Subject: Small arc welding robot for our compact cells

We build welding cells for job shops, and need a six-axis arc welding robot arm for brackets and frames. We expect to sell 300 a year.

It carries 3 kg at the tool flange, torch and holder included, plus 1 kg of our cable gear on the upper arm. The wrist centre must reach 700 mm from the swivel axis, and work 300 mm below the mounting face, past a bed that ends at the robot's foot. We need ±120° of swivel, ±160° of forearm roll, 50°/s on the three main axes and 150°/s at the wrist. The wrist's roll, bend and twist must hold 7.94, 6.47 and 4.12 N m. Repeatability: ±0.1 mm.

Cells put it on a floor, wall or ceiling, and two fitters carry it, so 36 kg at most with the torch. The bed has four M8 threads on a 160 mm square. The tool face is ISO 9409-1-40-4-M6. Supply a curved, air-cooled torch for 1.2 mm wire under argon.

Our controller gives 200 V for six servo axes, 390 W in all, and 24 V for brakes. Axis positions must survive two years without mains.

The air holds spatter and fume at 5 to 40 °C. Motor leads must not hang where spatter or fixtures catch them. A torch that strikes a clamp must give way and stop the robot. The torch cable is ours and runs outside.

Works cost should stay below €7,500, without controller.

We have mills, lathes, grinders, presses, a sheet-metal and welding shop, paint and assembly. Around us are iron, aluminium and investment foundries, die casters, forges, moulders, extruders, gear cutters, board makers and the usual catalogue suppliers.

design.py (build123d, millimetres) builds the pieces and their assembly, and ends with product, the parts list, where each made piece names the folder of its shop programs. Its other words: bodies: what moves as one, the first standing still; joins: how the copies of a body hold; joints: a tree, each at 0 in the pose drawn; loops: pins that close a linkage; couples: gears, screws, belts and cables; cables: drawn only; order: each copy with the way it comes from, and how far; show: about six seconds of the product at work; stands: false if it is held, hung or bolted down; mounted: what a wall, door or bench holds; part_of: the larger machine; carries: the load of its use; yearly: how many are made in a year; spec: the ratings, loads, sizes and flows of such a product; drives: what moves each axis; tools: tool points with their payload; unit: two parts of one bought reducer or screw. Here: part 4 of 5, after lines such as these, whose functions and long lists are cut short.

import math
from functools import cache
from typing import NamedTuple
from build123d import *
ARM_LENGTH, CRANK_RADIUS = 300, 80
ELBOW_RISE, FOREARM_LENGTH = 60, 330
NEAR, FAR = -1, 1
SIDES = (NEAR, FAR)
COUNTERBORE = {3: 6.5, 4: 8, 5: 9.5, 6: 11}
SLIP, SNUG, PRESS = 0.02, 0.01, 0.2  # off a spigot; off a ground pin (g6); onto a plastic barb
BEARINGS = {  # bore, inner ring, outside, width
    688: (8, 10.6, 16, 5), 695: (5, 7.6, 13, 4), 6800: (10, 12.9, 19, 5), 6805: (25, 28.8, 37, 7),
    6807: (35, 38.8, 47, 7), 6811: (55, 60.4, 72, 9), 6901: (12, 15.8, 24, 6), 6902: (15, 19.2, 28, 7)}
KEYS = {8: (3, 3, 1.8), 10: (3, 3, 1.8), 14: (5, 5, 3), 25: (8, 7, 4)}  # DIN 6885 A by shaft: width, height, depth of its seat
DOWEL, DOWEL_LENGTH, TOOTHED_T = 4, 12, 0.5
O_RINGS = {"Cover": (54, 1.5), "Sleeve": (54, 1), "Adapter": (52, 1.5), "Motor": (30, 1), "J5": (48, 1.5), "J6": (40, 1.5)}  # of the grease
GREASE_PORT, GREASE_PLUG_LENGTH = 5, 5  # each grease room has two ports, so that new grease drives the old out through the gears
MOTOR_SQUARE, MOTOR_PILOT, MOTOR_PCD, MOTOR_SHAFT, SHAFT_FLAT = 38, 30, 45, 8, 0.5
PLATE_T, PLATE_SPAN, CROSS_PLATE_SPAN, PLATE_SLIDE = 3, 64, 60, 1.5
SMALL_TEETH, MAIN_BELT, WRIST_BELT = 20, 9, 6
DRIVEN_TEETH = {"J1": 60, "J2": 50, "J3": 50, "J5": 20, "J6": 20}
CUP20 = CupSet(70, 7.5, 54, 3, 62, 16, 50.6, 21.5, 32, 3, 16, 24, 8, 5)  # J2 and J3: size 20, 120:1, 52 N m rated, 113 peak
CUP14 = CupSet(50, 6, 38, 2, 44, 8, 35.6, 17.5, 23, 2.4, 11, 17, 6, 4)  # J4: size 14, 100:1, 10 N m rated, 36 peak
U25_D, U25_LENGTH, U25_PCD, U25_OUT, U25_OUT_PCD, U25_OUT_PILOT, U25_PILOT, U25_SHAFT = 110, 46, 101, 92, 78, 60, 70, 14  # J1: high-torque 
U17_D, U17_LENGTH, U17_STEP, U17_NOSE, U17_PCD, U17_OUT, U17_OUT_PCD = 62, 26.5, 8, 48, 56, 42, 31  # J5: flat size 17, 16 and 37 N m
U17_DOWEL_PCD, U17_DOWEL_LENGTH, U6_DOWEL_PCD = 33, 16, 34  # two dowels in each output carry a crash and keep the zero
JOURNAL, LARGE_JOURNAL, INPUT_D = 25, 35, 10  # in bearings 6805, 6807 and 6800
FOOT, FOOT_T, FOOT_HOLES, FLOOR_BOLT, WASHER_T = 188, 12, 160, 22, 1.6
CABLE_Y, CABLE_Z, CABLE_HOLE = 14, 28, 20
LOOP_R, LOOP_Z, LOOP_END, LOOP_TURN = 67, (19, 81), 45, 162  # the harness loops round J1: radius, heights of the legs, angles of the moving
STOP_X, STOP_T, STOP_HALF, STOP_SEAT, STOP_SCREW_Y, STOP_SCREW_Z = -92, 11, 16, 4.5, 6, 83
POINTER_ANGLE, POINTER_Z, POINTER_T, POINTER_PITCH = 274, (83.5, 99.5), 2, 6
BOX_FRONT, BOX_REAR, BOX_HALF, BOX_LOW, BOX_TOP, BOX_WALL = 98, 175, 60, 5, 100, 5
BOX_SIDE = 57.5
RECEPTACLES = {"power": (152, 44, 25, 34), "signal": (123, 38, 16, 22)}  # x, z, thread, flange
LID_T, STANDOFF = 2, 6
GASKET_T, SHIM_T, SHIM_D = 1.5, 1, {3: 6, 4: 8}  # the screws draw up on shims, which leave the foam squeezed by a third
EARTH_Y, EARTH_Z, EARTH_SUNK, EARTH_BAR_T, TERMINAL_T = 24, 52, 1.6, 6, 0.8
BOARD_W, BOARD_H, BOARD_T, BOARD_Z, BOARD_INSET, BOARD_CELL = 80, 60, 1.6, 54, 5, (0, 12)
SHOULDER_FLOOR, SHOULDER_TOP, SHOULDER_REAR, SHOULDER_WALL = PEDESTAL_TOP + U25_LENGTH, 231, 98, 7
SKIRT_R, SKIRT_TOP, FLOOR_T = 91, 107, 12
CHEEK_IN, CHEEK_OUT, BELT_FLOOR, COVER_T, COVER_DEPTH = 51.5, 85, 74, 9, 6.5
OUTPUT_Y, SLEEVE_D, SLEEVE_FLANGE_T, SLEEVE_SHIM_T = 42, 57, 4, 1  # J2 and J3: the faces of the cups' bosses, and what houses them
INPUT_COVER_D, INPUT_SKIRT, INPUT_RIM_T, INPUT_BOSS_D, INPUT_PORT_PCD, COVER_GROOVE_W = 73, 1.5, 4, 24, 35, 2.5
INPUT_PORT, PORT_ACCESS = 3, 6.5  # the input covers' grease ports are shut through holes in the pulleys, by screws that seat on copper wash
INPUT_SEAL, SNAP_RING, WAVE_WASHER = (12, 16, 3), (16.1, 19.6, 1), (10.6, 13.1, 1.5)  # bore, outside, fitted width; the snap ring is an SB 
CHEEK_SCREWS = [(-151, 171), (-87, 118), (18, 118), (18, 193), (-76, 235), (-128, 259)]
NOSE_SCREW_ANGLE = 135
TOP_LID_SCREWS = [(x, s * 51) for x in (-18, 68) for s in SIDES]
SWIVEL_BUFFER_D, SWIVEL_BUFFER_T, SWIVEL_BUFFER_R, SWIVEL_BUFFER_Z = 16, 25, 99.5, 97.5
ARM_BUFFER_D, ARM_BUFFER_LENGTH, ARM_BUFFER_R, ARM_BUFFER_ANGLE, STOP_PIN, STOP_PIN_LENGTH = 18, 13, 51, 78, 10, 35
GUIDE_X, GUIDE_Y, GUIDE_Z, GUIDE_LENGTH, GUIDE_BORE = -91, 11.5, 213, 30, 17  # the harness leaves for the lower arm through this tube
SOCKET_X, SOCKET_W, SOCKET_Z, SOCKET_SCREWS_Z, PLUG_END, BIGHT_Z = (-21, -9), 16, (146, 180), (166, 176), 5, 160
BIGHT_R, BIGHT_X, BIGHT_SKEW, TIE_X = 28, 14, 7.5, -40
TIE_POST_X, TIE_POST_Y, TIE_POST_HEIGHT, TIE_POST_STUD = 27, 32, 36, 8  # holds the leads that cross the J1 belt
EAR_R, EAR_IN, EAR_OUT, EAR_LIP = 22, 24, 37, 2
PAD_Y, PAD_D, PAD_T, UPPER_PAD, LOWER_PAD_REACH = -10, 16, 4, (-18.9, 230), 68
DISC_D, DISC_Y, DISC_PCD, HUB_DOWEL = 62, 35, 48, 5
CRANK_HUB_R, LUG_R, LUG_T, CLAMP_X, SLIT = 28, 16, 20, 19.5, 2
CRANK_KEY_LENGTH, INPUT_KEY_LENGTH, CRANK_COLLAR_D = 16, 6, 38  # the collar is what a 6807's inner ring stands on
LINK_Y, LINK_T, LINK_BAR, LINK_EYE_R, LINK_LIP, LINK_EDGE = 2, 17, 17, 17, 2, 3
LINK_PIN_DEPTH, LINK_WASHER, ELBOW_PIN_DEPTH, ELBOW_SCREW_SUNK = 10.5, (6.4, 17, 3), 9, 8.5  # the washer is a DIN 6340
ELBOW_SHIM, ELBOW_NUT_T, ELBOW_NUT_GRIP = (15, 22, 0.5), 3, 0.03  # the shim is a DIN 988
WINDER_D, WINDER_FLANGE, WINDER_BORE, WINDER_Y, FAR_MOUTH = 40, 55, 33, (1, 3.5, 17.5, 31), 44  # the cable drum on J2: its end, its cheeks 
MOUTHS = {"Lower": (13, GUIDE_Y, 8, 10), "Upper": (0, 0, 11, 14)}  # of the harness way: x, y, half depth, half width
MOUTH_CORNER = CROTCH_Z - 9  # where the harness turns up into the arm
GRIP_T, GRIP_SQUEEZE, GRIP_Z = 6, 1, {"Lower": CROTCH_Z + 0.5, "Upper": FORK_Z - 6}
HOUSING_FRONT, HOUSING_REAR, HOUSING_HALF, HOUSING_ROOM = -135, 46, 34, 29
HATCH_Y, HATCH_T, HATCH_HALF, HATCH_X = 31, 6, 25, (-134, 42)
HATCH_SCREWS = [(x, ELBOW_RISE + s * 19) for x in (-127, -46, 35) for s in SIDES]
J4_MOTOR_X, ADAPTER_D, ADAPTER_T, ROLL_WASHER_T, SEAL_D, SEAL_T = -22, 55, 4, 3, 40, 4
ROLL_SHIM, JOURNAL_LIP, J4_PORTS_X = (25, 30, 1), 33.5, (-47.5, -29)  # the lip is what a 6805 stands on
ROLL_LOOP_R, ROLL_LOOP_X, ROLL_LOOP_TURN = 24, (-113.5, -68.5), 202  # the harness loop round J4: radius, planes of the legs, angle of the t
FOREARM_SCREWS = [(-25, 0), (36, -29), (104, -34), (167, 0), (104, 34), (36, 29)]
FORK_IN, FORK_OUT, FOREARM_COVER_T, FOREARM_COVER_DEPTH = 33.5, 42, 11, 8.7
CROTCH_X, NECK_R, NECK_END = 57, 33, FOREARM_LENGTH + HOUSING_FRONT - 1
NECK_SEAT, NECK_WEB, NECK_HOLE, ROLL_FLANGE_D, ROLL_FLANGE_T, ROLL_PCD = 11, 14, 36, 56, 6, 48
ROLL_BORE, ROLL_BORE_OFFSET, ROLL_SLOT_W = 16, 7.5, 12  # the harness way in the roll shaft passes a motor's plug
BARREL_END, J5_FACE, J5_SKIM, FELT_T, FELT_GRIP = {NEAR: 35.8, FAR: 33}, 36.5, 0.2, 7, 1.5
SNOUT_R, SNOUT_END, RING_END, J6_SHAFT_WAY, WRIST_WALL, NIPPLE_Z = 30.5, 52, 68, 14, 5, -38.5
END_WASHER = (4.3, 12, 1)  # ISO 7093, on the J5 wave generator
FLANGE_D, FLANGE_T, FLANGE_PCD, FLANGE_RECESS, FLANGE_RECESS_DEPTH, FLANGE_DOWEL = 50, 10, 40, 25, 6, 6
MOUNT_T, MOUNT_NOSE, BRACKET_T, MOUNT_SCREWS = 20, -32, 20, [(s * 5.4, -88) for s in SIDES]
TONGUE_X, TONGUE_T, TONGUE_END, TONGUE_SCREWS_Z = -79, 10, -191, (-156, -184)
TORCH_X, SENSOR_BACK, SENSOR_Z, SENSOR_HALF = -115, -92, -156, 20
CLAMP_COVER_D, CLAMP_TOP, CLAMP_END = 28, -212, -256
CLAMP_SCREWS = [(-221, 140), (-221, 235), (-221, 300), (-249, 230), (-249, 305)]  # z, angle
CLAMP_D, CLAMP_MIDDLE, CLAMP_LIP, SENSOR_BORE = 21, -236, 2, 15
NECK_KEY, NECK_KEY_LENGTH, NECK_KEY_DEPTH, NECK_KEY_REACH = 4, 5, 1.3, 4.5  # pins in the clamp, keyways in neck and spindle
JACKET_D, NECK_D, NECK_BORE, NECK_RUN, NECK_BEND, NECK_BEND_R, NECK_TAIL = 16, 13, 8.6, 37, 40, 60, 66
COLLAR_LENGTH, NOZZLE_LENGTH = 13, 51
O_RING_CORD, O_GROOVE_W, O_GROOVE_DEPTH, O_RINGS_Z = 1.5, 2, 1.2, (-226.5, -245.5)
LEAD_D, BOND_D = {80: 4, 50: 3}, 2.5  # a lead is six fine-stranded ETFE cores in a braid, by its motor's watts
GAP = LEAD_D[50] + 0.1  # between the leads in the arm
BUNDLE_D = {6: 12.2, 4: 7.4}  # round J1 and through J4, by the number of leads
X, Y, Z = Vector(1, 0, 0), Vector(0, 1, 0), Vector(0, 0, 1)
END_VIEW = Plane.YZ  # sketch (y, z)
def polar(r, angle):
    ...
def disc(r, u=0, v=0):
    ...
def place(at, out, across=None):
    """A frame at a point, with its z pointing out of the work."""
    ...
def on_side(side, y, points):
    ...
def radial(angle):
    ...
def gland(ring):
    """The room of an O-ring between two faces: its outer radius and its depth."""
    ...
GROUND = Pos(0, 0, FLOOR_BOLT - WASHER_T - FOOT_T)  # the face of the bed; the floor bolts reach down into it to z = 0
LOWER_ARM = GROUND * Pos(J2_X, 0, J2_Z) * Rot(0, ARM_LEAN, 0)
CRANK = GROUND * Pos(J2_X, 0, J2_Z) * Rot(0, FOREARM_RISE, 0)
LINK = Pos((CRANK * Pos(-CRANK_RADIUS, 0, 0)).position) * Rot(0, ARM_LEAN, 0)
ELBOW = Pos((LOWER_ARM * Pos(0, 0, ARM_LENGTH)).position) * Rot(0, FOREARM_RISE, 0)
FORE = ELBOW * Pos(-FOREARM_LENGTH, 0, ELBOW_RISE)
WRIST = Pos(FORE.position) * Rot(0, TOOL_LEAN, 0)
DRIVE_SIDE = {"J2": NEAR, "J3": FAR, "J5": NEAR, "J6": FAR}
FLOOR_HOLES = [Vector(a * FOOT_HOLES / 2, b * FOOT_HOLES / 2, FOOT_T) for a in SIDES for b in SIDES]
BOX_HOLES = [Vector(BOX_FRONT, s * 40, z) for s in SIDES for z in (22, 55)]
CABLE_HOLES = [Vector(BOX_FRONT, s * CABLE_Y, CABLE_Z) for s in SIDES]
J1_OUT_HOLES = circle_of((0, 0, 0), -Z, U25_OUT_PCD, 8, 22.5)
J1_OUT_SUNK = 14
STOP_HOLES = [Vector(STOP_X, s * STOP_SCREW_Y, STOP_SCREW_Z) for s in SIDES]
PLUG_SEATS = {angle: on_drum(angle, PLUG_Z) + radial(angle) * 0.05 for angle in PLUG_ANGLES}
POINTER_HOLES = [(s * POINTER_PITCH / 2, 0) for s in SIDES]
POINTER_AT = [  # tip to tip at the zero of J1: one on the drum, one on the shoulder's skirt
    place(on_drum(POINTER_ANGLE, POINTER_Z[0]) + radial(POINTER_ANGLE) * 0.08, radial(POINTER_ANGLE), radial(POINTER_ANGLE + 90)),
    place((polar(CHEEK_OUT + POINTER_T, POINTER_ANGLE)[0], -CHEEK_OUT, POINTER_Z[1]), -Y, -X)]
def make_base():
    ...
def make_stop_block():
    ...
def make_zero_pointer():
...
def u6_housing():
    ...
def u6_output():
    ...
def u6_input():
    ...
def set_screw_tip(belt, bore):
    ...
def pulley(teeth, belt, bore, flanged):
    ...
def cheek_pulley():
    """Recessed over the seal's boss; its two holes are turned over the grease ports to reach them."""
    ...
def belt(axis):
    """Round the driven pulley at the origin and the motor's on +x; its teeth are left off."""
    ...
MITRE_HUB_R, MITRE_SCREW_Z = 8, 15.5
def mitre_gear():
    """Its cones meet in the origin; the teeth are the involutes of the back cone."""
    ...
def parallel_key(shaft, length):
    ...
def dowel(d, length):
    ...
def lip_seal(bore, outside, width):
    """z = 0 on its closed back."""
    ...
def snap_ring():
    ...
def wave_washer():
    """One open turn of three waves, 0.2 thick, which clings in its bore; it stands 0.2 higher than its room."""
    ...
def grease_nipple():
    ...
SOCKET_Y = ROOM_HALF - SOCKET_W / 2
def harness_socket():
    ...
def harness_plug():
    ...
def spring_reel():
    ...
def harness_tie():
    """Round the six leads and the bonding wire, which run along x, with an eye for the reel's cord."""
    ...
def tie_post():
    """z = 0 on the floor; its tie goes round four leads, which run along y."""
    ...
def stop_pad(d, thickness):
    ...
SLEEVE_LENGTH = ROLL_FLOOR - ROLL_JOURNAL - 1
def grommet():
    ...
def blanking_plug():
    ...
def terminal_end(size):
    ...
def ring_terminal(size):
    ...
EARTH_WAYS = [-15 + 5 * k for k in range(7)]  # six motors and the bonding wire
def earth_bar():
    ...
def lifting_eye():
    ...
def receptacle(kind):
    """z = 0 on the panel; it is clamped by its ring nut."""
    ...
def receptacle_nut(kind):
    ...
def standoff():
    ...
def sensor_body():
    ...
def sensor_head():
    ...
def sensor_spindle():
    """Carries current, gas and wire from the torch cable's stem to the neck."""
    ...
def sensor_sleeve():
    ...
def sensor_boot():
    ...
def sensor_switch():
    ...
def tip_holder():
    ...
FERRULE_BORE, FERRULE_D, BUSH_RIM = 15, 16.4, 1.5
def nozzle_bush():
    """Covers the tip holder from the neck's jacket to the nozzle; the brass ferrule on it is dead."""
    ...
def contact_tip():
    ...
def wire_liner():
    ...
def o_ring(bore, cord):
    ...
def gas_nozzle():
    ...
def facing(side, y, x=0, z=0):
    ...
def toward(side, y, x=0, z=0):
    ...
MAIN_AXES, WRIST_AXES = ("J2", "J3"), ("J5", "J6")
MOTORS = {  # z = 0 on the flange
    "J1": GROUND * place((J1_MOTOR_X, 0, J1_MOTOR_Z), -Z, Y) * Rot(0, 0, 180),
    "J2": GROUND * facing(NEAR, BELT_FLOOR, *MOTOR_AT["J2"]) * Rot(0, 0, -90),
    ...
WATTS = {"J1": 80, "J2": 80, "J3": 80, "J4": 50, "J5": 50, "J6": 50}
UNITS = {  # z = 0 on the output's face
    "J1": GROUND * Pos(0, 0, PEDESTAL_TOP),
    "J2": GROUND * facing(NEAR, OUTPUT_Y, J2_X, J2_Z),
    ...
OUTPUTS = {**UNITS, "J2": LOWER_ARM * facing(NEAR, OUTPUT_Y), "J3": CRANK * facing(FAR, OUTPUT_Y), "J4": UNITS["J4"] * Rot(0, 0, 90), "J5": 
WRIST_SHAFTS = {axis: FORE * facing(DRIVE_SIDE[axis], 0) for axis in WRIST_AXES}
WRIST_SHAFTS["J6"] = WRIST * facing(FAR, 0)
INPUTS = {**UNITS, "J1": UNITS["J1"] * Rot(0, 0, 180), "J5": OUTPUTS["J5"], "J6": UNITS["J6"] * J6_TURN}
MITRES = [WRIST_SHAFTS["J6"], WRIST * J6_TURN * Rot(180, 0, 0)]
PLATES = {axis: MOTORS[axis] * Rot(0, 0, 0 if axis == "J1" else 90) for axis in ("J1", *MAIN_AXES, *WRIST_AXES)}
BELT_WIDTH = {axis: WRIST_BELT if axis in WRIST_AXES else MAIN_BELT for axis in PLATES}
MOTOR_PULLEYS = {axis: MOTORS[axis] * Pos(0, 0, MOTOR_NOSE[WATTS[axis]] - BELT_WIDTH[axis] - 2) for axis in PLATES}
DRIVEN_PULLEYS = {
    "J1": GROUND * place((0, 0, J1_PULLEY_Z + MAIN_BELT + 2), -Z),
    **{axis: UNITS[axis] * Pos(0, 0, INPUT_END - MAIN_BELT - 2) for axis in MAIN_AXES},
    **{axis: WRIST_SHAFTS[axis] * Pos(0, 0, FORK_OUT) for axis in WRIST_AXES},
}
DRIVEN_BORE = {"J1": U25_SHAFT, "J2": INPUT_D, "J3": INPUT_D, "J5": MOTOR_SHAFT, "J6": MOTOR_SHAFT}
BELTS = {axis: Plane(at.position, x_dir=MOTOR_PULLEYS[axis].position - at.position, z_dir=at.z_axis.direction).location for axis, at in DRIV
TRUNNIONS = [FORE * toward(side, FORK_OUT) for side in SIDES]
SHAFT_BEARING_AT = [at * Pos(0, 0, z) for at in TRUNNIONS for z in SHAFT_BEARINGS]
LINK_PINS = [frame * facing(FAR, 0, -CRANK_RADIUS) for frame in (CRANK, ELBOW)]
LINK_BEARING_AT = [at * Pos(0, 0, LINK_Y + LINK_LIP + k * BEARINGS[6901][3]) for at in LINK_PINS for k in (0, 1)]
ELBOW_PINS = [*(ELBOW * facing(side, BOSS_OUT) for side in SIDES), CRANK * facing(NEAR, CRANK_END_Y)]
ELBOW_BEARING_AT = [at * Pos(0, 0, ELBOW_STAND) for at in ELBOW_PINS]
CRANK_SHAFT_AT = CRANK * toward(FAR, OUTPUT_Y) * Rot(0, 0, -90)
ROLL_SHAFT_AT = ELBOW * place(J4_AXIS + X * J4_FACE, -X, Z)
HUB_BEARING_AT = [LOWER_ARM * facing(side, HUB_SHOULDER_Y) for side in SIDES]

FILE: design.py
DRIVE_BEARING_AT = [LOWER_ARM * facing(FAR, FAR_BEARING_Y), ELBOW * place(J4_AXIS + X * ROLL_BEARING_X, X)]  # crank shaft, front of the roll shaft
JOURNAL_BEARING_AT = [ELBOW * place(J4_AXIS + X * REAR_BEARING_X, -X), WRIST * toward(FAR, BARREL_END[FAR])]  # rear of the roll shaft, far side of the wrist
INPUT_BEARING_AT, PILOT_BEARING_AT = ([UNITS[axis] * Pos(0, 0, z) for axis in MAIN_AXES] for z in (INPUT_BEARING_Z, -PILOT_FACE))
INPUT_KEY_AT = [UNITS[axis] * place((0, INPUT_D / 2 - KEYS[INPUT_D][2], z), Y) for axis in MAIN_AXES for z in INPUT_KEYS]
INPUT_COVERS = [UNITS[axis] * Rot(0, 0, -DRIVE_SIDE[axis] * NOSE_SCREW_ANGLE) for axis in MAIN_AXES]
LINK_WASHER_AT = [at * place(-Z * LINK_PIN_DEPTH, -Z) for at in LINK_PINS]
END_WASHER_AT = WRIST_SHAFTS["J5"] * place(Z * U17_HUB_END, -Z)
TIE_AT = GROUND * Pos(GUIDE_X + TUBE_SEAT, GUIDE_Y, GUIDE_Z) * Rot(0, 0, BIGHT_SKEW) * Pos(TIE_X - GUIDE_X - TUBE_SEAT, 0, 0)
TIE_POST_AT = GROUND * Pos(TIE_POST_HOLE + Z * FLOOR_T)
DISC_AT = LOWER_ARM * toward(NEAR, OUTPUT_Y)
STOP_PIN_AT = GROUND * facing(FAR, CHEEK_IN - ARM_BUFFER_LENGTH - 0.5, *ARM_BUFFER)
LINK_CAPS = [*(frame * facing(NEAR, LUG_T, -CRANK_RADIUS) for frame in (CRANK, ELBOW)), *(at * Pos(0, 0, LINK_Y + LINK_T) for at in LINK_PINS), FORE * place(X * CROTCH_X, -X)]
BOX_LID_AT = GROUND * END_VIEW.offset(BOX_REAR + SHIM_T).location
BOARD_AT = GROUND * place((BOX_REAR + SHIM_T - STANDOFF, 0, BOARD_Z), -X, -Y)
RECEPTACLE_AT = {kind: GROUND * facing(NEAR, BOX_SIDE + SHIM_T + LID_T, x, z) for kind, (x, z, _, _) in RECEPTACLES.items()}
FLANGE_AT = WRIST * place(-Z * U6_FACE, -Z)
TORCH = WRIST * Pos(TORCH_X, 0, 0)
TORCH_TIP = TORCH * place(NECK_TIP, NECK_WAY, Y)
GROMMETS = [*(GROUND * place(p + X * BOX_FRONT_WALL, X) for p in CABLE_HOLES), *(GROUND * Pos(p + Z * FLOOR_T) for p in LOOP_HOLES)]
EARTH_BAR_AT = GROUND * place((BOX_FRONT + BOX_FRONT_WALL - EARTH_SUNK, 0, EARTH_Z), X)
TERMINAL_AT = EARTH_BAR_AT * Pos(-EARTH_Y, 0, EARTH_BAR_T)
BOND_AT = [*(GROUND * Pos(p + Z * FLOOR_T) * Rot(0, 0, 90) for p in BOND_HOLES), LOWER_ARM * ARM_BOND_AT]
SPACER_LENGTH = CHEEK_OUT - INPUT_COVER_Y - INPUT_RIM_T
DOWELS_AT = [WRIST * place(p - X * DOWEL_LENGTH / 2, X) for p in MOUNT_DOWELS + TONGUE_DOWELS + SENSOR_DOWELS]


class Screws(NamedTuple):
    standard: str
    d: int
    length: int
    places: list


def seats(frame, points, out, lift=0):
    return [frame * place(Vector(p) + Vector(out) * lift, out) for p in points]


def set_screw(at, tip, z):
    return at * place((tip + SET_SCREW, 0, z), X)


def both_sides(frame, y, points):
    return [at for side in SIDES for at in seats(frame, on_side(side, y, points), Y * side)]


# Toothed washers bite through the paint of the three steel lids, and so bond them to earth
LID_WASHERS = seats(BOX_LID_AT, [(*p, LID_T) for p in LID_HOLES], Z)
PLATE_WASHERS = seats(GROUND, on_side(NEAR, BOX_SIDE + SHIM_T + LID_T, CONNECTOR_SCREWS), -Y)
TOP_WASHERS = seats(GROUND, [(*p, LID_SEAT + LID_T) for p in TOP_LID_SCREWS], Z)
SEALING_WASHERS = seats(ELBOW, j4_holes(J4_AXIS + X * J4_MOTOR_X, X, J4_SCREW_ANGLES), X)
PORT_WASHERS = [at for cover in INPUT_COVERS for at in seats(cover, INPUT_PORTS, Z, INPUT_RIM_T)]


def raised(places, by):
    return [at * Pos(0, 0, by) for at in places]


def on_clamp(r):
    return [TORCH * place(radial(angle) * r + Z * z, radial(angle)) for z, angle in CLAMP_SCREWS]


# Socket screws are of class 12.9. All are set with medium thread locker, which also seals the board's standoffs and the threads that open into a grease room.
SCREWS = {
    "Floor bolt": Screws("ISO4762", 8, FLOOR_BOLT, seats(GROUND, FLOOR_HOLES, Z, WASHER_T)),
    "J1 output screw": Screws("ISO4762", 5, 40, seats(GROUND, J1_OUT_HOLES, -Z, -J1_OUT_SUNK)),
    "J1 housing screw": Screws("ISO4762", 4, 50, seats(GROUND, J1_HOUSING_HOLES, -Z, U25_LENGTH - U25_HEADS)),
    "Stop block screw": Screws("ISO4762", 6, 16, seats(GROUND, STOP_HOLES, -X, STOP_SEAT)),
    "Drum plug": Screws("ISO4762", 4, 6, [GROUND * place(at, radial(angle)) for angle, at in PLUG_SEATS.items()]),
    "Pointer screw": Screws("ISO7380", 3, 8, [GROUND * at * Pos(*p, POINTER_T) for at in POINTER_AT for p in POINTER_HOLES]),
    "Box screw": Screws("ISO4762", 5, 16, seats(GROUND, BOX_HOLES, X, BOX_FRONT_WALL)),
    "Earth screw": Screws("ISO4762", 5, 20, [TERMINAL_AT * Pos(0, 0, TERMINAL_T), TERMINAL_AT * Pos(2 * EARTH_Y, 0, 0)]),
    "Bond screw": Screws("ISO4762", 4, 6, raised(BOND_AT, TERMINAL_T)),
    "Box lid screw": Screws("ISO7380", 4, 10, raised(LID_WASHERS, TOOTHED_T)),
    "Connector plate screw": Screws("ISO4762", 3, 10, raised(PLATE_WASHERS, TOOTHED_T)),
    "Board screw": Screws("ISO7380", 3, 8, seats(BOARD_AT, [(*p, BOARD_T) for p in BOARD_HOLES], Z)),
    "Top lid screw": Screws("ISO7380", 3, 8, raised(TOP_WASHERS, TOOTHED_T)),
    "Cheek unit screw": Screws("ISO4762", 3, 22, [at for side in SIDES for at in seats(GROUND, unit_holes(side, INPUT_COVER_Y + INPUT_RIM_T), Y * side)]),
    "Shoulder cover screw": Screws("ISO4762", 4, 12, both_sides(GROUND, CHEEK_OUT + COVER_SEAT, CHEEK_SCREWS)),
    "Nose screw": Screws("ISO4762", 4, 18, both_sides(GROUND, CHEEK_OUT + COVER_SEAT, [NOSE_SCREW])),
    "Motor screw": Screws("ISO7380", 4, 8, [at for plate in PLATES.values() for at in seats(plate, [(*p, PLATE_T) for p in MOTOR_HOLES], Z)]),
    "Motor plate screw": Screws("ISO7380", 4, 10, [*seats(GROUND, J1_POSTS, Z, PLATE_T),
                                                   *(at for axis in MAIN_AXES for at in seats(GROUND, plate_holes(axis), Y * DRIVE_SIDE[axis], PLATE_T)),
                                                   *(at for axis in WRIST_AXES for at in seats(FORE, wrist_plate_holes(axis), Y * DRIVE_SIDE[axis], PLATE_T))]),
    "Motor pulley screw": Screws("ISO4026", 3, SET_SCREW, [set_screw(at, set_screw_tip(BELT_WIDTH[axis], MOTOR_SHAFT), BELT_WIDTH[axis] / 2 + 1.25) for axis, at in MOTOR_PULLEYS.items()]),
    "Driven pulley screw": Screws("ISO4026", 3, SET_SCREW, [set_screw(at, set_screw_tip(BELT_WIDTH[axis], DRIVEN_BORE[axis]), BELT_WIDTH[axis] / 2 + 1.25) for axis, at in DRIVEN_PULLEYS.items()]),
    "Mitre gear screw": Screws("ISO4026", 3, SET_SCREW, [set_screw(at, MOTOR_SHAFT / 2 - SHAFT_FLAT, MITRE_SCREW_Z) for at in MITRES]),
    "Generator screw": Screws("ISO4026", 3, SET_SCREW, [*(set_screw(INPUTS[axis], INPUT_D / 2, GENERATOR_HUB[CUP20][2]) for axis in MAIN_AXES),
                                                        set_screw(INPUTS["J4"], MOTOR_SHAFT / 2 - SHAFT_FLAT, GENERATOR_HUB[CUP14][2])]),
    "Generator end screw": Screws("ISO7380", 4, 8, raised([END_WASHER_AT], END_WASHER[2])),

    "Grease plug": Screws("ISO4026", GREASE_PORT, GREASE_PLUG_LENGTH, [*seats(ELBOW, J4_PORTS, -Y), *seats(WRIST, [WRIST_VENT], X)]),
    "Port screw": Screws("ISO7380", INPUT_PORT, 4, raised(PORT_WASHERS, SEALING_WASHER[2])),
    "Index screw": Screws("ISO7380", 3, 4, [*seats(GROUND, INDEX_HOLES, -X), *seats(LOWER_ARM, [EAR_INDEX], ELBOW_ZERO)]),
    "Socket screw": Screws("ISO4762", 3, 16, seats(GROUND, SOCKET_HOLES, Y)),
    "Reel screw": Screws("ISO10642", 3, 12, seats(GROUND, REEL_HOLES, Z)),
    "Arm hub screw": Screws("ISO10642", 5, 16, seats(DISC_AT, DISC_SCREW_HOLES, -Z)),
    "Cup screw": Screws("ISO4762", CUP20.boss_screw, 10, [at for axis in MAIN_AXES for at in seats(OUTPUTS[axis], boss_holes(CUP20, CUP20.boss_t), Z)]),
    "Crank clamp screw": Screws("ISO4762", 5, 20, seats(CRANK, [(CLAMP_X, -LUG_T / 2, -CLAMP_SEAT)], -Z)),
    "Link pin screw": Screws("ISO4762", 6, 16, raised(LINK_WASHER_AT, LINK_WASHER[2])),
    "Elbow pin screw": Screws("ISO4762", 6, 20, raised(ELBOW_PINS, ELBOW_PIN_END - ELBOW_SCREW_SUNK)),
    "J4 motor screw": Screws("ISO10642", 4, 10, seats(MOTORS["J4"], [(*p, ADAPTER_T) for p in MOTOR_HOLES], Z)),
    "J4 unit screw": Screws("ISO4762", 3, 16, raised(SEALING_WASHERS, SEALING_WASHER[2])),
    "J4 spline screw": Screws("ISO7380", 3, 12, seats(ELBOW, j4_holes(J4_AXIS + X * J4_RING, X, J4_SPLINE_ANGLES), X, CUP14.ring_t)),
    "Roll flange screw": Screws("ISO4762", 4, 14, seats(ROLL_SHAFT_AT, ROLL_SCREW_HOLES, -Z, ROLL_FLANGE_T)),
    "Roll end screw": Screws("ISO4762", CUP14.boss_screw, 16, seats(OUTPUTS["J4"], boss_holes(CUP14, CUP14.boss_t), Z)),
    "Neck screw": Screws("ISO7380", 4, 5, seats(ELBOW, [NECK_SCREW_HOLE], -Z)),
    "Elbow cover screw": Screws("ISO4762", 3, 8, seats(ELBOW, on_side(NEAR, HATCH_Y + HATCH_SEAT, HATCH_SCREWS), -Y)),
    "End cap screw": Screws("ISO4762", 3, 10, seats(ELBOW, [(HOUSING_REAR + END_CAP_SEAT, y, z) for y, z in END_CAP_SCREWS], X)),
    "Forearm cover screw": Screws("ISO4762", 3, 8, both_sides(FORE, FORK_OUT + FOREARM_COVER_SEAT, FOREARM_SCREWS)),
    "J5 output screw": Screws("ISO10642", 3, 12, seats(FORE, trunnion_holes(NEAR, FORK_OUT), -Y)),
    "Trunnion screw": Screws("ISO10642", 3, 8, seats(FORE, trunnion_holes(FAR, FORK_OUT), Y)),
    "J5 unit screw": Screws("ISO4762", 3, 25, seats(WRIST, J5_HOLES, -Y, U17_LENGTH - U17_STEP)),
    "J6 unit screw": Screws("ISO4762", 3, 20, seats(WRIST, J6_HOLES, -Z, RING_END - SNOUT_END - U6_SUNK)),
    "Flange screw": Screws("ISO10642", 3, 10, seats(FLANGE_AT, FLANGE_HOLES, Z)),
    "Mount screw": Screws("ISO4762", 6, 22, seats(WRIST, MOUNT_HOLES, -Z, -MOUNT_SUNK)),
    "Bracket screw": Screws("ISO4762", 5, 45, seats(WRIST, [(MOUNT_SCREW_SEAT, y, z) for y, z in MOUNT_SCREWS], X)),
    "Insulator screw": Screws("ISO4762", 5, 20, seats(WRIST, [(TONGUE_X + TONGUE_T, 0, z) for z in TONGUE_SCREWS_Z], X)),
    "Sensor screw": Screws("ISO4762", 5, 14, seats(WRIST, SENSOR_HOLES, X, TONGUE_X - SENSOR_BACK - INSULATOR_SUNK)),
    "Torch clamp screw": Screws("ISO4026", 4, 4, on_clamp(NECK_D / 2 + 4)),
    "Cover plug": Screws("ISO7380", 4, 3, on_clamp(CLAMP_COVER_D / 2)),
}


def copies(piece, places):
    return [at * piece for at in places]


def screws(name):
    return copies(screw(*SCREWS[name][:3]), SCREWS[name].places)


def of_watts(watts):
    return [at for axis, at in MOTORS.items() if WATTS[axis] == watts]


def pick(places, *axes):
    return [places[axis] for axis in axes]


if __name__ == "__main__":
    assembly = Compound(children=[
        GROUND * make_base(),  # Base-1
        GROUND * make_stop_block(),  # Stop block-1
        *copies(make_zero_pointer(), [GROUND * at for at in POINTER_AT]),  # Zero pointer
        *copies(sleeve(8.4, 16, WASHER_T), seats(GROUND, FLOOR_HOLES, Z)),  # Floor washer
        GROUND * make_connector_box(),  # Connector box-1
        EARTH_BAR_AT * earth_bar(),  # Earth bar-1
        TERMINAL_AT * ring_terminal(5),  # Earth terminal-1
        *copies(ring_terminal(4), BOND_AT),  # Bond terminal
        *copies(sleeve(4.3, 8, TOOTHED_T), LID_WASHERS),  # Lid washer
        *copies(sleeve(3.2, 6, TOOTHED_T), PLATE_WASHERS + TOP_WASHERS),  # Plate washer
        GROUND * END_VIEW.offset(BOX_REAR).location * make_box_gasket(),  # Box gasket-1
        *copies(sleeve(4.1, SHIM_D[4], SHIM_T), seats(BOX_LID_AT, [(*p, -SHIM_T) for p in LID_HOLES], Z)),  # Lid shim
        BOX_LID_AT * make_box_lid(),  # Box lid-1
        *copies(standoff(), seats(BOX_LID_AT, [(u, BOARD_Z + v, LID_T) for u, v in BOARD_HOLES], -Z)),  # Standoff
        BOARD_AT * make_battery_board(),  # Battery board-1
        GROUND * facing(NEAR, BOX_SIDE) * make_connector_gasket(),  # Connector gasket-1
        *copies(sleeve(3.1, SHIM_D[3], SHIM_T), seats(GROUND, on_side(NEAR, BOX_SIDE, CONNECTOR_SCREWS), -Y)),  # Connector shim
        GROUND * facing(NEAR, BOX_SIDE + SHIM_T) * make_connector_plate(),  # Connector plate-1
        RECEPTACLE_AT["power"] * receptacle("power"),  # Power receptacle-1
        RECEPTACLE_AT["power"] * Pos(0, 0, -LID_T - 4) * receptacle_nut("power"),  # Power receptacle nut-1
        RECEPTACLE_AT["signal"] * receptacle("signal"),  # Signal receptacle-1
        RECEPTACLE_AT["signal"] * Pos(0, 0, -LID_T - 4) * receptacle_nut("signal"),  # Signal receptacle nut-1
        UNITS["J1"] * u25_housing(),  # J1 circular spline-1
        OUTPUTS["J1"] * u25_output(),  # J1 flexspline-1
        INPUTS["J1"] * u25_input(),  # J1 wave generator-1
        GROUND * make_loop_carrier(),  # Loop carrier-1
        GROUND * make_shoulder(),  # Shoulder-1
        GROUND * Pos(0, -CHEEK_OUT, 0) * make_near_shoulder_cover(),  # Near shoulder cover-1
        GROUND * Pos(0, CHEEK_OUT, 0) * make_far_shoulder_cover(),  # Far shoulder cover-1
        *copies(sleeve(4.2, 6, SPACER_LENGTH), both_sides(GROUND, CHEEK_OUT - SPACER_LENGTH, [NOSE_SCREW])),  # Nose spacer
        GROUND * Pos(0, 0, LID_SEAT) * make_top_lid(),  # Top lid-1
        *copies(lifting_eye(), [GROUND * Pos(p) * Rot(0, 0, -30) for p in EYE_SEATS]),  # Lifting eye
        *copies(stop_pad(SWIVEL_BUFFER_D, SWIVEL_BUFFER_T), [GROUND * at for at in SWIVEL_BUFFER_AT]),  # Swivel buffer
        STOP_PIN_AT * dowel(STOP_PIN, STOP_PIN_LENGTH),  # Stop pin-1
        STOP_PIN_AT * sleeve(STOP_PIN - PRESS, ARM_BUFFER_D, ARM_BUFFER_LENGTH),  # Arm buffer-1
        *copies(grommet(), GROMMETS),  # Grommet
        GROUND * place((GUIDE_X, GUIDE_Y, GUIDE_Z), -X) * make_cable_tube(),  # Cable tube-1
        GROUND * harness_socket(),  # Harness socket-1
        GROUND * harness_plug(),  # Harness plug-1
        GROUND * spring_reel(),  # Harness reel-1
        TIE_AT * harness_tie(),  # Harness tie-1
        TIE_POST_AT * tie_post(),  # Tie post-1
        *copies(blanking_plug(), both_sides(GROUND, CHEEK_IN + SHOULDER_WALL, CHEEK_HOLES)),  # Blanking plug
        *copies(motor_stator(80), of_watts(80)),  # Main stator
        *copies(motor_rotor(80), of_watts(80)),  # Main rotor
        *copies(motor_brake(80), of_watts(80)),  # Main brake
        *copies(motor_encoder(80), of_watts(80)),  # Main encoder
        *copies(motor_stator(50), of_watts(50)),  # Wrist stator
        *copies(motor_rotor(50), of_watts(50)),  # Wrist rotor
        *copies(motor_brake(50), of_watts(50)),  # Wrist brake
        *copies(motor_encoder(50), of_watts(50)),  # Wrist encoder
        *copies(make_long_motor_plate(), pick(PLATES, *MAIN_AXES)),  # Long motor plate
        *copies(make_cross_motor_plate(), pick(PLATES, "J1", *WRIST_AXES)),  # Cross motor plate
        *copies(pulley(SMALL_TEETH, MAIN_BELT, MOTOR_SHAFT, True), pick(MOTOR_PULLEYS, "J1", *MAIN_AXES)),  # Motor pulley
        DRIVEN_PULLEYS["J1"] * pulley(DRIVEN_TEETH["J1"], MAIN_BELT, U25_SHAFT, False),  # J1 pulley-1
        *copies(cheek_pulley(), pick(DRIVEN_PULLEYS, *MAIN_AXES)),  # Cheek pulley
        *copies(pulley(SMALL_TEETH, WRIST_BELT, MOTOR_SHAFT, True), pick(MOTOR_PULLEYS, *WRIST_AXES)),  # Wrist pulley
        *copies(pulley(DRIVEN_TEETH["J5"], WRIST_BELT, MOTOR_SHAFT, False), pick(DRIVEN_PULLEYS, *WRIST_AXES)),  # Trunnion pulley
        BELTS["J1"] * belt("J1"),  # J1 belt-1
        BELTS["J2"] * belt("J2"),  # J2 belt-1
        BELTS["J3"] * belt("J3"),  # J3 belt-1
        BELTS["J5"] * belt("J5"),  # J5 belt-1
        BELTS["J6"] * belt("J6"),  # J6 belt-1
        *copies(circular_spline(CUP20), pick(UNITS, *MAIN_AXES)),  # Cheek circular spline
        *copies(flexspline(CUP20), pick(OUTPUTS, *MAIN_AXES)),  # Cheek flexspline
        *copies(wave_generator(CUP20), pick(INPUTS, *MAIN_AXES)),  # Cheek wave generator
        *copies(make_cheek_sleeve(), pick(UNITS, *MAIN_AXES)),  # Cheek sleeve
        *copies(make_sleeve_shim(), raised(pick(UNITS, *MAIN_AXES), CHEEK_SEAT - OUTPUT_Y)),  # Sleeve shim
        *copies(o_ring(*O_RINGS["Sleeve"]), raised(pick(UNITS, *MAIN_AXES), CUP20.cup_length - gland("Sleeve")[1] / 2)),  # Sleeve seal
        *copies(make_input_cover(), INPUT_COVERS),  # Input cover
        *copies(o_ring(*O_RINGS["Cover"]), raised(INPUT_COVERS, INPUT_COVER_Z + gland("Cover")[1] / 2)),  # Cover seal
        *copies(lip_seal(*INPUT_SEAL), [at * place(Z * INPUT_LIP, -Z) for at in INPUT_COVERS]),  # Input seal
        *copies(snap_ring(), raised(INPUT_COVERS, INPUT_BEARING_Z - SNAP_RING[2] - 0.05)),  # Snap ring
        *copies(wave_washer(), raised(pick(OUTPUTS, *MAIN_AXES), -PILOT_FLOOR)),  # Wave washer
        *copies(make_input_shaft(), pick(INPUTS, *MAIN_AXES)),  # Input shaft
        *copies(parallel_key(INPUT_D, INPUT_KEY_LENGTH), INPUT_KEY_AT),  # Input key
        *copies(inner_ring(6800), INPUT_BEARING_AT),  # Input inner ring
        *copies(outer_ring(6800), INPUT_BEARING_AT),  # Input outer ring
        *copies(inner_ring(695), PILOT_BEARING_AT),  # Pilot inner ring
        *copies(outer_ring(695), PILOT_BEARING_AT),  # Pilot outer ring
        *copies(inner_ring(6811), HUB_BEARING_AT),  # Hub inner ring
        *copies(outer_ring(6811), HUB_BEARING_AT),  # Hub outer ring
        *copies(inner_ring(6807), DRIVE_BEARING_AT),  # Drive inner ring
        *copies(outer_ring(6807), DRIVE_BEARING_AT),  # Drive outer ring
        LOWER_ARM * make_lower_arm(),  # Lower arm-1
        DISC_AT * make_drive_disc(),  # Drive disc-1
        *copies(stop_pad(PAD_D, PAD_T), [LOWER_ARM * at for at in PAD_AT]),  # Stop pad
        *copies(dowel(HUB_DOWEL, DOWEL_LENGTH), seats(DISC_AT, DISC_DOWEL_HOLES, Z)),  # Hub dowel
        LOWER_ARM * Pos(*MOUTHS["Lower"][:2], GRIP_Z["Lower"]) * make_lower_cable_grip(),  # Lower cable grip-1
        LOWER_ARM * Pos(*MOUTHS["Upper"][:2], GRIP_Z["Upper"]) * make_upper_cable_grip(),  # Upper cable grip-1
        LOWER_ARM * facing(FAR, 0) * make_cable_drum(),  # Cable drum-1
        CRANK * make_crank(),  # Crank-1
        CRANK_SHAFT_AT * make_crank_shaft(),  # Crank shaft-1
        CRANK_SHAFT_AT * place((KEY_DEPTH - JOURNAL / 2, 0, KEY_AT), -X) * parallel_key(JOURNAL, CRANK_KEY_LENGTH),  # Crank key-1
        LINK * make_link(),  # Link-1
        *copies(make_link_pin(), LINK_PINS),  # Link pin
        *copies(make_link_spacer(), LINK_PINS),  # Link spacer
        *copies(sleeve(*LINK_WASHER), LINK_WASHER_AT),  # Link washer
        *copies(inner_ring(6901), LINK_BEARING_AT),  # Link inner ring
        *copies(outer_ring(6901), LINK_BEARING_AT),  # Link outer ring
        *copies(make_link_cap(), LINK_CAPS),  # Link cap
        *copies(make_elbow_pin(), ELBOW_PINS),  # Elbow pin
        *copies(make_elbow_spacer(), ELBOW_PINS),  # Elbow spacer
        *copies(shim(*ELBOW_SHIM), ELBOW_PINS),  # Elbow shim
        *copies(make_elbow_nut(), ELBOW_PINS[:2]),  # Elbow nut
        *copies(inner_ring(6902), ELBOW_BEARING_AT),  # Elbow inner ring
        *copies(outer_ring(6902), ELBOW_BEARING_AT),  # Elbow outer ring
        *copies(make_elbow_cap(), [LOWER_ARM * facing(side, EAR_OUT, 0, ARM_LENGTH) for side in SIDES]),  # Elbow cap
        *copies(inner_ring(6805), JOURNAL_BEARING_AT),  # Journal inner ring
        *copies(outer_ring(6805), JOURNAL_BEARING_AT),  # Journal outer ring
        ELBOW * make_elbow_housing(),  # Elbow housing-1
        ELBOW * Pos(0, -HATCH_Y, 0) * make_elbow_cover(),  # Elbow cover-1
        ELBOW * Pos(HOUSING_REAR, 0, 0) * make_end_cap(),  # End cap-1
        MOTORS["J4"] * make_motor_adapter(),  # Motor adapter-1
        MOTORS["J4"] * Pos(0, 0, ADAPTER_GROOVE_Z + RIM_GLAND_W / 2) * o_ring(*O_RINGS["Adapter"]),  # Adapter seal-1
        MOTORS["J4"] * Pos(0, 0, PILOT_GLAND_Z / 2) * o_ring(*O_RINGS["Motor"]),  # Motor seal-1
        *copies(sleeve(*SEALING_WASHER), SEALING_WASHERS + PORT_WASHERS),  # Sealing washer
        UNITS["J4"] * circular_spline(CUP14),  # Roll circular spline-1
        OUTPUTS["J4"] * flexspline(CUP14),  # Roll flexspline-1
        INPUTS["J4"] * wave_generator(CUP14),  # Roll wave generator-1
        UNITS["J5"] * u17_housing(),  # Wrist circular spline-1
        OUTPUTS["J5"] * u17_output(),  # Wrist flexspline-1
        INPUTS["J5"] * u17_input(),  # Wrist wave generator-1
        END_WASHER_AT * sleeve(*END_WASHER),  # Generator washer-1
        *copies(dowel(DOWEL, U17_DOWEL_LENGTH), seats(OUTPUTS["J5"], j5_dowel_holes(Z * J5_DOWEL_DEPTH, -Z), -Z)),  # J5 dowel
        WRIST * toward(NEAR, J5_SEAT - gland("J5")[1] / 2) * o_ring(*O_RINGS["J5"]),  # J5 seal-1
        WRIST * facing(NEAR, J5_FACE - U17_STEP + SCREWS["J5 unit screw"].d) * make_wrist_seal(),  # Wrist seal-1
        ROLL_SHAFT_AT * make_roll_shaft(),  # Roll shaft-1
        ROLL_SHAFT_AT * make_roll_washer(),  # Roll washer-1
        ROLL_SHAFT_AT * Pos(0, 0, ROLL_WASHER_T) * shim(*ROLL_SHIM),  # Roll shim-1
        *copies(dowel(DOWEL, DOWEL_LENGTH), seats(ROLL_SHAFT_AT, ROLL_DOWEL_HOLES, Z, -DOWEL_LENGTH / 2)),  # Roll dowel
        ELBOW * place(J4_AXIS + X * (HOUSING_FRONT + 0.5), X) * lip_seal(SEAL_D, BEARINGS[6807][2], SEAL_T),  # Roll seal-1
        ROLL_SHAFT_AT * Pos(-ROLL_BORE_OFFSET, 0, ROLL_FLOOR - SLEEVE_LENGTH) * sleeve(BUNDLE_D[4], ROLL_BORE + 0.3, SLEEVE_LENGTH),  # Cable sleeve-1
        FORE * make_forearm(),  # Forearm-1

        *copies(make_forearm_cover(), [FORE * Rot(turn, 0, 0) * Pos(0, -FORK_OUT, 0) for turn in (0, 180)]),  # Forearm cover
        *copies(make_trunnion(), TRUNNIONS),  # Trunnion
        *copies(inner_ring(688), SHAFT_BEARING_AT),  # Shaft inner ring
        *copies(outer_ring(688), SHAFT_BEARING_AT),  # Shaft outer ring
        *copies(make_wrist_shaft(), pick(WRIST_SHAFTS, *WRIST_AXES)),  # Wrist shaft
        WRIST * make_wrist_body(),  # Wrist body-1
        WRIST * place(NIPPLE_SEAT, -Y) * grease_nipple(),  # Grease nipple-1
        *copies(mitre_gear(), MITRES),  # Mitre gear
        UNITS["J6"] * u6_housing(),  # J6 circular spline-1
        OUTPUTS["J6"] * u6_output(),  # J6 flexspline-1
        INPUTS["J6"] * u6_input(),  # J6 wave generator-1
        WRIST * Pos(0, 0, gland("J6")[1] / 2 - SNOUT_END) * o_ring(*O_RINGS["J6"]),  # J6 seal-1
        *copies(dowel(DOWEL, DOWEL_LENGTH), seats(FLANGE_AT, J6_DOWEL_HOLES, Z, -DOWEL_LENGTH / 2)),  # J6 dowel
        FLANGE_AT * make_tool_flange(),  # Tool flange-1
        FLANGE_AT * Pos(0, FLANGE_PCD / 2, 1) * dowel(FLANGE_DOWEL, 14),  # Flange dowel-1
        WRIST * make_torch_mount(),  # Torch mount-1
        WRIST * Pos(MOUNT_POINTER - Z * MOUNT_POINTER_DEPTH) * dowel(MOUNT_POINTER_D, MOUNT_POINTER_LENGTH),  # Mount pointer-1
        *copies(dowel(DOWEL, DOWEL_LENGTH), DOWELS_AT),  # Torch dowel
        WRIST * make_torch_bracket(),  # Torch bracket-1
        WRIST * make_insulator(),  # Insulator-1
        *copies(flat_piece(disc((COUNTERBORE[5] + PRESS) / 2), 1.8), seats(WRIST, SENSOR_HOLES, X, TONGUE_X - SENSOR_BACK - 1.9)),  # Screw cap
        TORCH * sensor_body(),  # Sensor body-1
        TORCH * sensor_head(),  # Sensor head-1
        TORCH * sensor_spindle(),  # Sensor spindle-1
        TORCH * sensor_sleeve(),  # Sensor sleeve-1
        TORCH * Pos(0, 0, CLAMP_TOP + 1.5) * sleeve(SENSOR_BORE, CLAMP_D, 4.5),  # Sensor collar-1
        TORCH * sensor_boot(),  # Sensor boot-1
        TORCH * sensor_switch(),  # Sensor switch-1
        TORCH * make_torch_clamp(),  # Torch clamp-1
        TORCH * make_clamp_cover(),  # Clamp cover-1
        *copies(dowel(NECK_KEY, NECK_KEY_LENGTH), seats(TORCH, NECK_KEYS, -Y, 0.2)),  # Neck key
        *copies(o_ring(NECK_D, O_RING_CORD), [TORCH * Pos(0, 0, z) for z in O_RINGS_Z]),  # Gas seal
        TORCH * make_torch_neck(),  # Torch neck-1
        TORCH * bent_tube(JACKET_D, NECK_D, CLAMP_LOW, 0),  # Neck jacket-1
        TORCH * Pos(0, 0, CLAMP_END - 4) * sleeve(JACKET_D, JACKET_D + 1, 4),  # Jacket ferrule-1
        TORCH * wire_liner(),  # Wire liner-1
        TORCH_TIP * tip_holder(),  # Tip holder-1
        TORCH_TIP * nozzle_bush(),  # Nozzle bush-1
        TORCH_TIP * Pos(0, 0, BUSH_RIM) * sleeve(FERRULE_BORE, FERRULE_D, COLLAR_LENGTH - BUSH_RIM),  # Nozzle ferrule-1
        TORCH_TIP * contact_tip(),  # Contact tip-1
        TORCH_TIP * gas_nozzle(),  # Gas nozzle-1
        *screws("Floor bolt"),  # Floor bolt
        *screws("J1 output screw"),  # J1 output screw
        *screws("J1 housing screw"),  # J1 housing screw
        *screws("Stop block screw"),  # Stop block screw
        *screws("Drum plug"),  # Drum plug
        *screws("Pointer screw"),  # Pointer screw
        *screws("Box screw"),  # Box screw
        *screws("Earth screw"),  # Earth screw
        *screws("Bond screw"),  # Bond screw
        *screws("Box lid screw"),  # Box lid screw
        *screws("Connector plate screw"),  # Connector plate screw
        *screws("Board screw"),  # Board screw
        *screws("Top lid screw"),  # Top lid screw
        *screws("Cheek unit screw"),  # Cheek unit screw
        *screws("Shoulder cover screw"),  # Shoulder cover screw
        *screws("Nose screw"),  # Nose screw
        *screws("Motor screw"),  # Motor screw
        *screws("Motor plate screw"),  # Motor plate screw
        *screws("Motor pulley screw"),  # Motor pulley screw
        *screws("Driven pulley screw"),  # Driven pulley screw
        *screws("Mitre gear screw"),  # Mitre gear screw
        *screws("Arm hub screw"),  # Arm hub screw
        *screws("Generator screw"),  # Generator screw
        *screws("Generator end screw"),  # Generator end screw
        *screws("Grease plug"),  # Grease plug
        *screws("Port screw"),  # Port screw
        *screws("Index screw"),  # Index screw
        *screws("Socket screw"),  # Socket screw
        *screws("Reel screw"),  # Reel screw
        *screws("Cup screw"),  # Cup screw
        *screws("Crank clamp screw"),  # Crank clamp screw
        *screws("Link pin screw"),  # Link pin screw
        *screws("Elbow pin screw"),  # Elbow pin screw
        *screws("J4 motor screw"),  # J4 motor screw
        *screws("J4 unit screw"),  # J4 unit screw
        *screws("J4 spline screw"),  # J4 spline screw
        *screws("Roll flange screw"),  # Roll flange screw
        *screws("Roll end screw"),  # Roll end screw
        *screws("Neck screw"),  # Neck screw
        *screws("Elbow cover screw"),  # Elbow cover screw
        *screws("End cap screw"),  # End cap screw
        *screws("Forearm cover screw"),  # Forearm cover screw
        *screws("J5 output screw"),  # J5 output screw
        *screws("Trunnion screw"),  # Trunnion screw
        *screws("J5 unit screw"),  # J5 unit screw
        *screws("J6 unit screw"),  # J6 unit screw
        *screws("Flange screw"),  # Flange screw
        *screws("Mount screw"),  # Mount screw
        *screws("Bracket screw"),  # Bracket screw
        *screws("Insulator screw"),  # Insulator screw
        *screws("Sensor screw"),  # Sensor screw
        *screws("Torch clamp screw"),  # Torch clamp screw
        *screws("Cover plug"),  # Cover plug
    ])


# ================================================================ Harness
def rounded_way(stations, *radii):
    """Stations (body, frame, point) joined by straights, and by arcs of these radii, the last for all that follow; gives (body, point, direction)."""
    bodies = [body for body, _, _ in stations]
    points = [(frame * Pos(Vector(p))).position for _, frame, p in stations]
    ways = [(b - a).normalized() for a, b in zip(points, points[1:])]
    way = [(bodies[0], points[0], ways[0])]
    for body, corner, come, go, radius in zip(bodies[1:], points[1:], ways, ways[1:], radii + radii[-1:] * len(ways)):
        reach = radius * math.tan(math.radians(come.get_angle(go)) / 2)
        way += [(body, corner - come * reach, come), (body, corner + go * reach, go)]
    way.append((bodies[-1], points[-1], ways[-1]))
    return [b for a, b in zip([None] + way, way) if a is None or (b[1] - a[1]).length > 0.5]


def backward(way):
    return [(body, point, -direction) for body, point, direction in way[::-1]]


def beside(way, offset):
    """One cable of a bundle, which keeps its place in it round each bend."""
    offset, last, strand = Vector(offset), way[0][2], []
    for body, point, direction in way:
        if last.cross(direction).length > 1e-6:
            offset = offset.rotate(Axis((0, 0, 0), last.cross(direction)), last.get_angle(direction))
        strand.append((body, point + offset, direction))
        last = direction
    return strand


def stations(body, frame, *points):
    return [(body, frame, p) for p in points]


def way_of(frame, axis=Z):
    return (Location((0, 0, 0), frame.orientation) * Pos(axis)).position


def local(frame, point):
    return (frame.inverse() * Pos(point)).position


def rolled_way(bodies, frame, r0, corners, radii):
    """Corners (angle, r, height) about a frame's z axis, rounded as if laid flat; the bodies share the way in equal lengths."""
    flat = FilletPolyline([(math.radians(angle) * r0, r, height) for angle, r, height in corners], radius=radii)
    count, way = round(flat.length / 9), []
    for k in range(count + 1):
        (s, r, height), (ds, dr, rise) = flat @ (k / count), flat % (k / count)
        turn = frame * Rot(0, 0, math.degrees(s / r0))
        way.append((bodies[k * len(bodies) // (count + 1)], (turn * Pos(r, 0, height)).position, way_of(turn, Vector(dr, ds * r / r0, rise).normalized())))
    return way


# The base harness runs from the box to the three main motors and to the socket in the shoulder. The arm harness runs from the plug to the wrist
# motors, and is changed through the top lid and the covers, with the robot on its bed. Each lead is threaded with its motor plug on, 10 x 8, which
# passes every hole beside the other leads; grommets, grips and sleeve are slit. Power and brake (k = 0) and encoder leads (k = 1) pass J1 in two bundles.
LOOP_SIDE = (FAR, NEAR)
# (y, z) where a lead leaves the box: the thin ones lie on top, which is the inside of the turn, and the bonding wire in the middle
BUNDLE = {axis: polar((BUNDLE_D[6] - LEAD_D[WATTS[axis]]) / 2, 210 + 60 * n) for n, axis in enumerate(MOTORS)}
ARM_BUNDLE = {"J4": 1, "J5": -1, "J6": 0}  # three side by side; the power leads lie on the encoder leads
BOND_LANE = -1.5 * GAP - BOND_D / 2 - 0.1  # and the bonding wire beside them
TIED = {lead: polar((BUNDLE_D[4] - LEAD_D[50]) / 2, 90 * n) for n, lead in enumerate(("J4", "J6", "bond", "J5"))}  # (x, z) in the post's tie
BOARD_PLUGS = {axis: (-27.5 + 11 * k, -7) for k, axis in enumerate(MOTORS)}
BOARD_INLET = (16, -23)
# Every lead to the battery board makes a loop in the box, so that the lid is laid down behind it and the cell changed with all plugs in
SERVICE_LOOP_X, SERVICE_LOOP_TOP, SERVICE_LOOP_SHIFT, SIGNAL_LOOP, SIGNAL_D = (121, 146), 72, 5.5, [(105, 30, 49), (157, 34, 32)], 6


def socket_of(axis, k):
    return (MOTORS[axis] * Pos(socket_at(WATTS[axis], SIDES[k]))).position


def power_pin(axis):
    return (RECEPTACLE_AT["power"] * Pos(*polar(6, 60 * list(MOTORS).index(axis)), -14)).position


@cache
def swivel_loop(side):
    """Along the floor of the drum, up over the carrier's saddle, and back in its trough under the shoulder's floor. The turn, 8 diameters or more in radius,
    rolls at half the speed of J1, so nothing twists; each leg is over 70 degrees long, which is what 135 each way take."""
    entry, (low, high) = 22, LOOP_Z
    corner = ((LOOP_R - polar(CABLE_Y, entry)[1]) / polar(1, entry)[0], side * CABLE_Y, CABLE_Z)
    way = rounded_way(stations("base", GROUND, (BOX_FRONT + 16, side * CABLE_Y, CABLE_Z), corner, radial(side * entry) * LOOP_R + Z * CABLE_Z), 17)
    corners = [(entry, CABLE_Z), (entry + 5, CABLE_Z), (50, low), (LOOP_TURN, low), (LOOP_TURN, high), (LOOP_END, high), (LOOP_END, SHOULDER_FLOOR + FLOOR_T + 6)]
    turn = LOOP_BEND - 0.2
    return way + rolled_way(("base", "loop carrier", "shoulder"), GROUND, LOOP_R, [(side * angle, LOOP_R, z) for angle, z in corners], [24, 24, turn, turn, 17])[1:]


def to_socket(start, row, lane, tied=None):
    """From a point over the shoulder's floor up into the harness socket. A lead from the near side is tied to the post, high over the J1 belt."""
    x, y, z = sum(SOCKET_X) / 2 + 5 * (row - 0.5), SOCKET_Y + lane, 124 - lane * 0.6 + 2 * row
    corners = [(start.X, start.Y, z)]
    if tied:
        eye = local(GROUND, (TIE_POST_AT * Pos(tied[0], 0, TIE_POST_HEIGHT + tied[1])).position)
        corners = [(start.X, start.Y, eye.Z), *(eye + Y * side * 8 for side in SIDES)]
    return rounded_way(stations("shoulder", GROUND, start, *corners, (x, y, z), (x, y, SOCKET_Z[0])), 10)[1:]


def on_board(at):
    return local(GROUND, (BOARD_AT * Pos(*at, BOARD_T)).position)


def service_loop(plug, grommet):
    """From the board, up the front of the box, back under its roof, and down beside itself to the grommet."""
    (front, rear), lane = SERVICE_LOOP_X, plug.Y - SERVICE_LOOP_SHIFT
    corners = [(front, plug.Y, plug.Z), (front, plug.Y, SERVICE_LOOP_TOP), (rear, lane, SERVICE_LOOP_TOP), (rear, lane, grommet.Z), (front, grommet.Y, grommet.Z)]
    return rounded_way(stations("base", GROUND, plug, *corners, grommet), 3 * LEAD_D[80])[:-1]


def base_lead(axis, k):
    way = beside(swivel_loop(LOOP_SIDE[k]), (0, *BUNDLE[axis]))
    way = (service_loop(on_board(BOARD_PLUGS[axis]), local(GROUND, way[0][1])) if k else [("base", power_pin(axis), Y)]) + way
    top, plug = local(GROUND, way[-1][1]), local(GROUND, socket_of(axis, k))
    if axis in ARM_BUNDLE:
        return way + to_socket(top, k, 3.5 * ARM_BUNDLE[axis] + 2, TIED[axis] if k else None)
    corners = {"J1": [(top.X, top.Y, 140), (25, plug.Y, 175), (25, plug.Y, plug.Z)], "J2": [(top.X, top.Y, 135), (-5 + 5 * k, plug.Y, plug.Z - 26), (-5 + 5 * k, plug.Y, plug.Z)],
               "J3": [(top.X, top.Y, plug.Z), (8, plug.Y, plug.Z)]}[axis]
    return way + rounded_way(stations("shoulder", GROUND, top, *corners, plug), 13)[1:]


@cache
def bight():
    """From the cable tube back to the plug. The arm takes up 16 more as it leans back, and gives back 74 as it reaches forward;
    the reel keeps the harness drawn, so that the bight rolls 45 along the far wall and keeps its radius."""
    start, rear = Vector(GUIDE_X + TUBE_SEAT, GUIDE_Y, GUIDE_Z), BIGHT_X + BIGHT_R
    top = start + radial(BIGHT_SKEW) * (rear - start.X) / radial(BIGHT_SKEW).X
    return rounded_way(stations("shoulder", GROUND, start - X * TUBE_SEAT, start, top, (rear, SOCKET_Y, BIGHT_Z), (PLUG_END, SOCKET_Y, BIGHT_Z)), BIGHT_R)


@cache
def round_drum():
    """From the cable tube, under the drum and up its front; it ends where it leaves the drum for the lower arm's mouth."""
    (x, y), r, steps = MOUTHS["Lower"][:2], WINDER_D / 2 + GAP, 3
    mouth = local(LOWER_ARM, (GROUND * Pos(GUIDE_X - GUIDE_LENGTH, GUIDE_Y, GUIDE_Z)).position)
    first, last = (math.degrees(math.atan2(v, u) + s * math.acos(r / math.hypot(u, v))) % 360 for u, v, s in ((mouth.X, mouth.Z, -1), (x, MOUTH_CORNER, 1)))
    way = stations("shoulder", GROUND, (GUIDE_X, GUIDE_Y, GUIDE_Z), (GUIDE_X - GUIDE_LENGTH, GUIDE_Y, GUIDE_Z))
    way = [(body, (frame * Pos(p)).position, -X) for body, frame, p in way]
    for k in range(steps + 1):
        at = LOWER_ARM * Rot(0, -first - (last - first) * k / steps, 0) * Pos(r, y, 0)
        way.append(("lower arm" if k else "shoulder", at.position, way_of(at, -Z)))
    return way


def from_plug(y, z):
    """One strand of the arm's harness as far as the drum; its place in the bundle is as seen in the cable tube."""
    return backward(beside(bight(), (0, y, z)))[:-1] + beside(round_drum(), (0, y, z))


def arm_lead(axis, k):
    """Round J2 and up the lower arm to a wrist motor."""
    (grip_x, grip_y), x, y = MOUTHS["Lower"][:2], GAP * (0.5 - k), GAP * ARM_BUNDLE[axis]
    corners = [(grip_x, grip_y, MOUTH_CORNER), (grip_x, grip_y, 70), (4, 4, 140), (3, 4, 230), (0, 0, 252), (0, 0, ARM_LENGTH - 8)]
    riser = rounded_way(stations("lower arm", LOWER_ARM, local(LOWER_ARM, round_drum()[-1][1]), *corners), 19)
    way = from_plug(y, x)
    way += beside(riser, way[-1][1] - riser[0][1])[1:]
    if axis != "J4":
        return way + wrist_lead(Vector(x, y + GAP / 2, 0), local(FORE, socket_of(axis, k)))
    plug = local(ELBOW, socket_of(axis, k))
    return way + rounded_way(stations("upper arm", ELBOW, (3 + x, y, 10), (3 + x, y, 33.5), (plug.X, plug.Y, 33.5), plug), 12.4)


def arm_bond():
    way, end = from_plug(BOND_LANE, 0), local(LOWER_ARM, bond_end(2, 1)[1])
    return way + rounded_way(stations("lower arm", LOWER_ARM, local(LOWER_ARM, way[-1][1]), (end.X, GUIDE_Y + BOND_LANE, end.Z), end), 3 * BOND_D)[1:]


@cache
def roll_loop():
    """Under the J4 reducer, round the front of the room, back round its rear, and forward in the roll shaft's slot. The turn between the two legs
    rolls at half the speed of J4 and keeps its radius of 7 diameters; each leg is 108 degrees long, of which 180 each way take 90."""
    (front, rear), duct, ramp = ROLL_LOOP_X, ELBOW_RISE - 24.3, HOUSING_ROOM + 2.5
    way = rounded_way(stations("upper arm", ELBOW, (-2, 0, 7), (-2, 0, ELBOW_RISE - duct), (-20, 0, ELBOW_RISE - duct)), 14.5)
    corners = [(0, duct, -20), (0, duct, -46), (0, ramp, -62), (0, ramp, rear - 5), (0, ROLL_LOOP_R, front), (ROLL_LOOP_TURN, ROLL_LOOP_R, front), (ROLL_LOOP_TURN, ROLL_LOOP_R, rear),
               (0, ROLL_LOOP_R, rear), (0, ROLL_LOOP_R - 4, rear - 25), (0, ROLL_BORE_OFFSET, rear - 42), (0, ROLL_BORE_OFFSET, J4_FACE - ROLL_LENGTH - 2)]
    turn = (rear - front) / 2 - 0.1
    return way + rolled_way(("upper arm", "forearm"), ELBOW * place(J4_AXIS, X, -Z), ROLL_LOOP_R, corners, [20, 20, 20, 17, turn, turn, 17, 20, 20])[1:]


def wrist_lead(offset, plug):
    """Through the roll joint, and over or under the wrist motors."""
    way = beside(roll_loop()[:-1], way_of(ELBOW, offset))
    out, over, lane = local(FORE, way[-1][1]), math.copysign(26.3, plug.Z), offset.X * math.copysign(1, plug.Y)
    rise = NECK_FLOOR + (5 if over > 0 else -1)
    return way + rounded_way(stations("forearm", FORE, out, (rise, out.Y, out.Z), (rise - 12, lane, over), (plug.X, lane, over), (plug.X, plug.Y, over), plug), 12.1)[1:]


def bond_end(n, heading):
    """Where a bonding wire meets its terminal: heading is 1 for one that arrives."""
    return ["shoulder", "shoulder", "lower arm"][n], (BOND_AT[n] * Pos(terminal_end(4))).position, way_of(BOND_AT[n], Y) * heading


def earth_way(n):
    return (EARTH_BAR_AT * Pos(EARTH_WAYS[n], 0, EARTH_BAR_T)).position


def cable(way, d, finish="light grey plastic"):
    return {"d": d, "finish": finish, "through": [[body, [round(c, 2) for c in point], [round(c, 4) for c in direction]] for body, point, direction in way]}


SIGNAL_PLUG, SIGNAL_END = local(GROUND, (RECEPTACLE_AT["signal"] * Pos(0, 0, -14)).position), on_board(BOARD_INLET)
SIGNAL_LEAD = rounded_way(stations("base", GROUND, SIGNAL_PLUG, (SIGNAL_PLUG.X, -1, SIGNAL_PLUG.Z), *SIGNAL_LOOP, (SERVICE_LOOP_X[1], SIGNAL_END.Y, SIGNAL_END.Z), SIGNAL_END), 3 * SIGNAL_D)
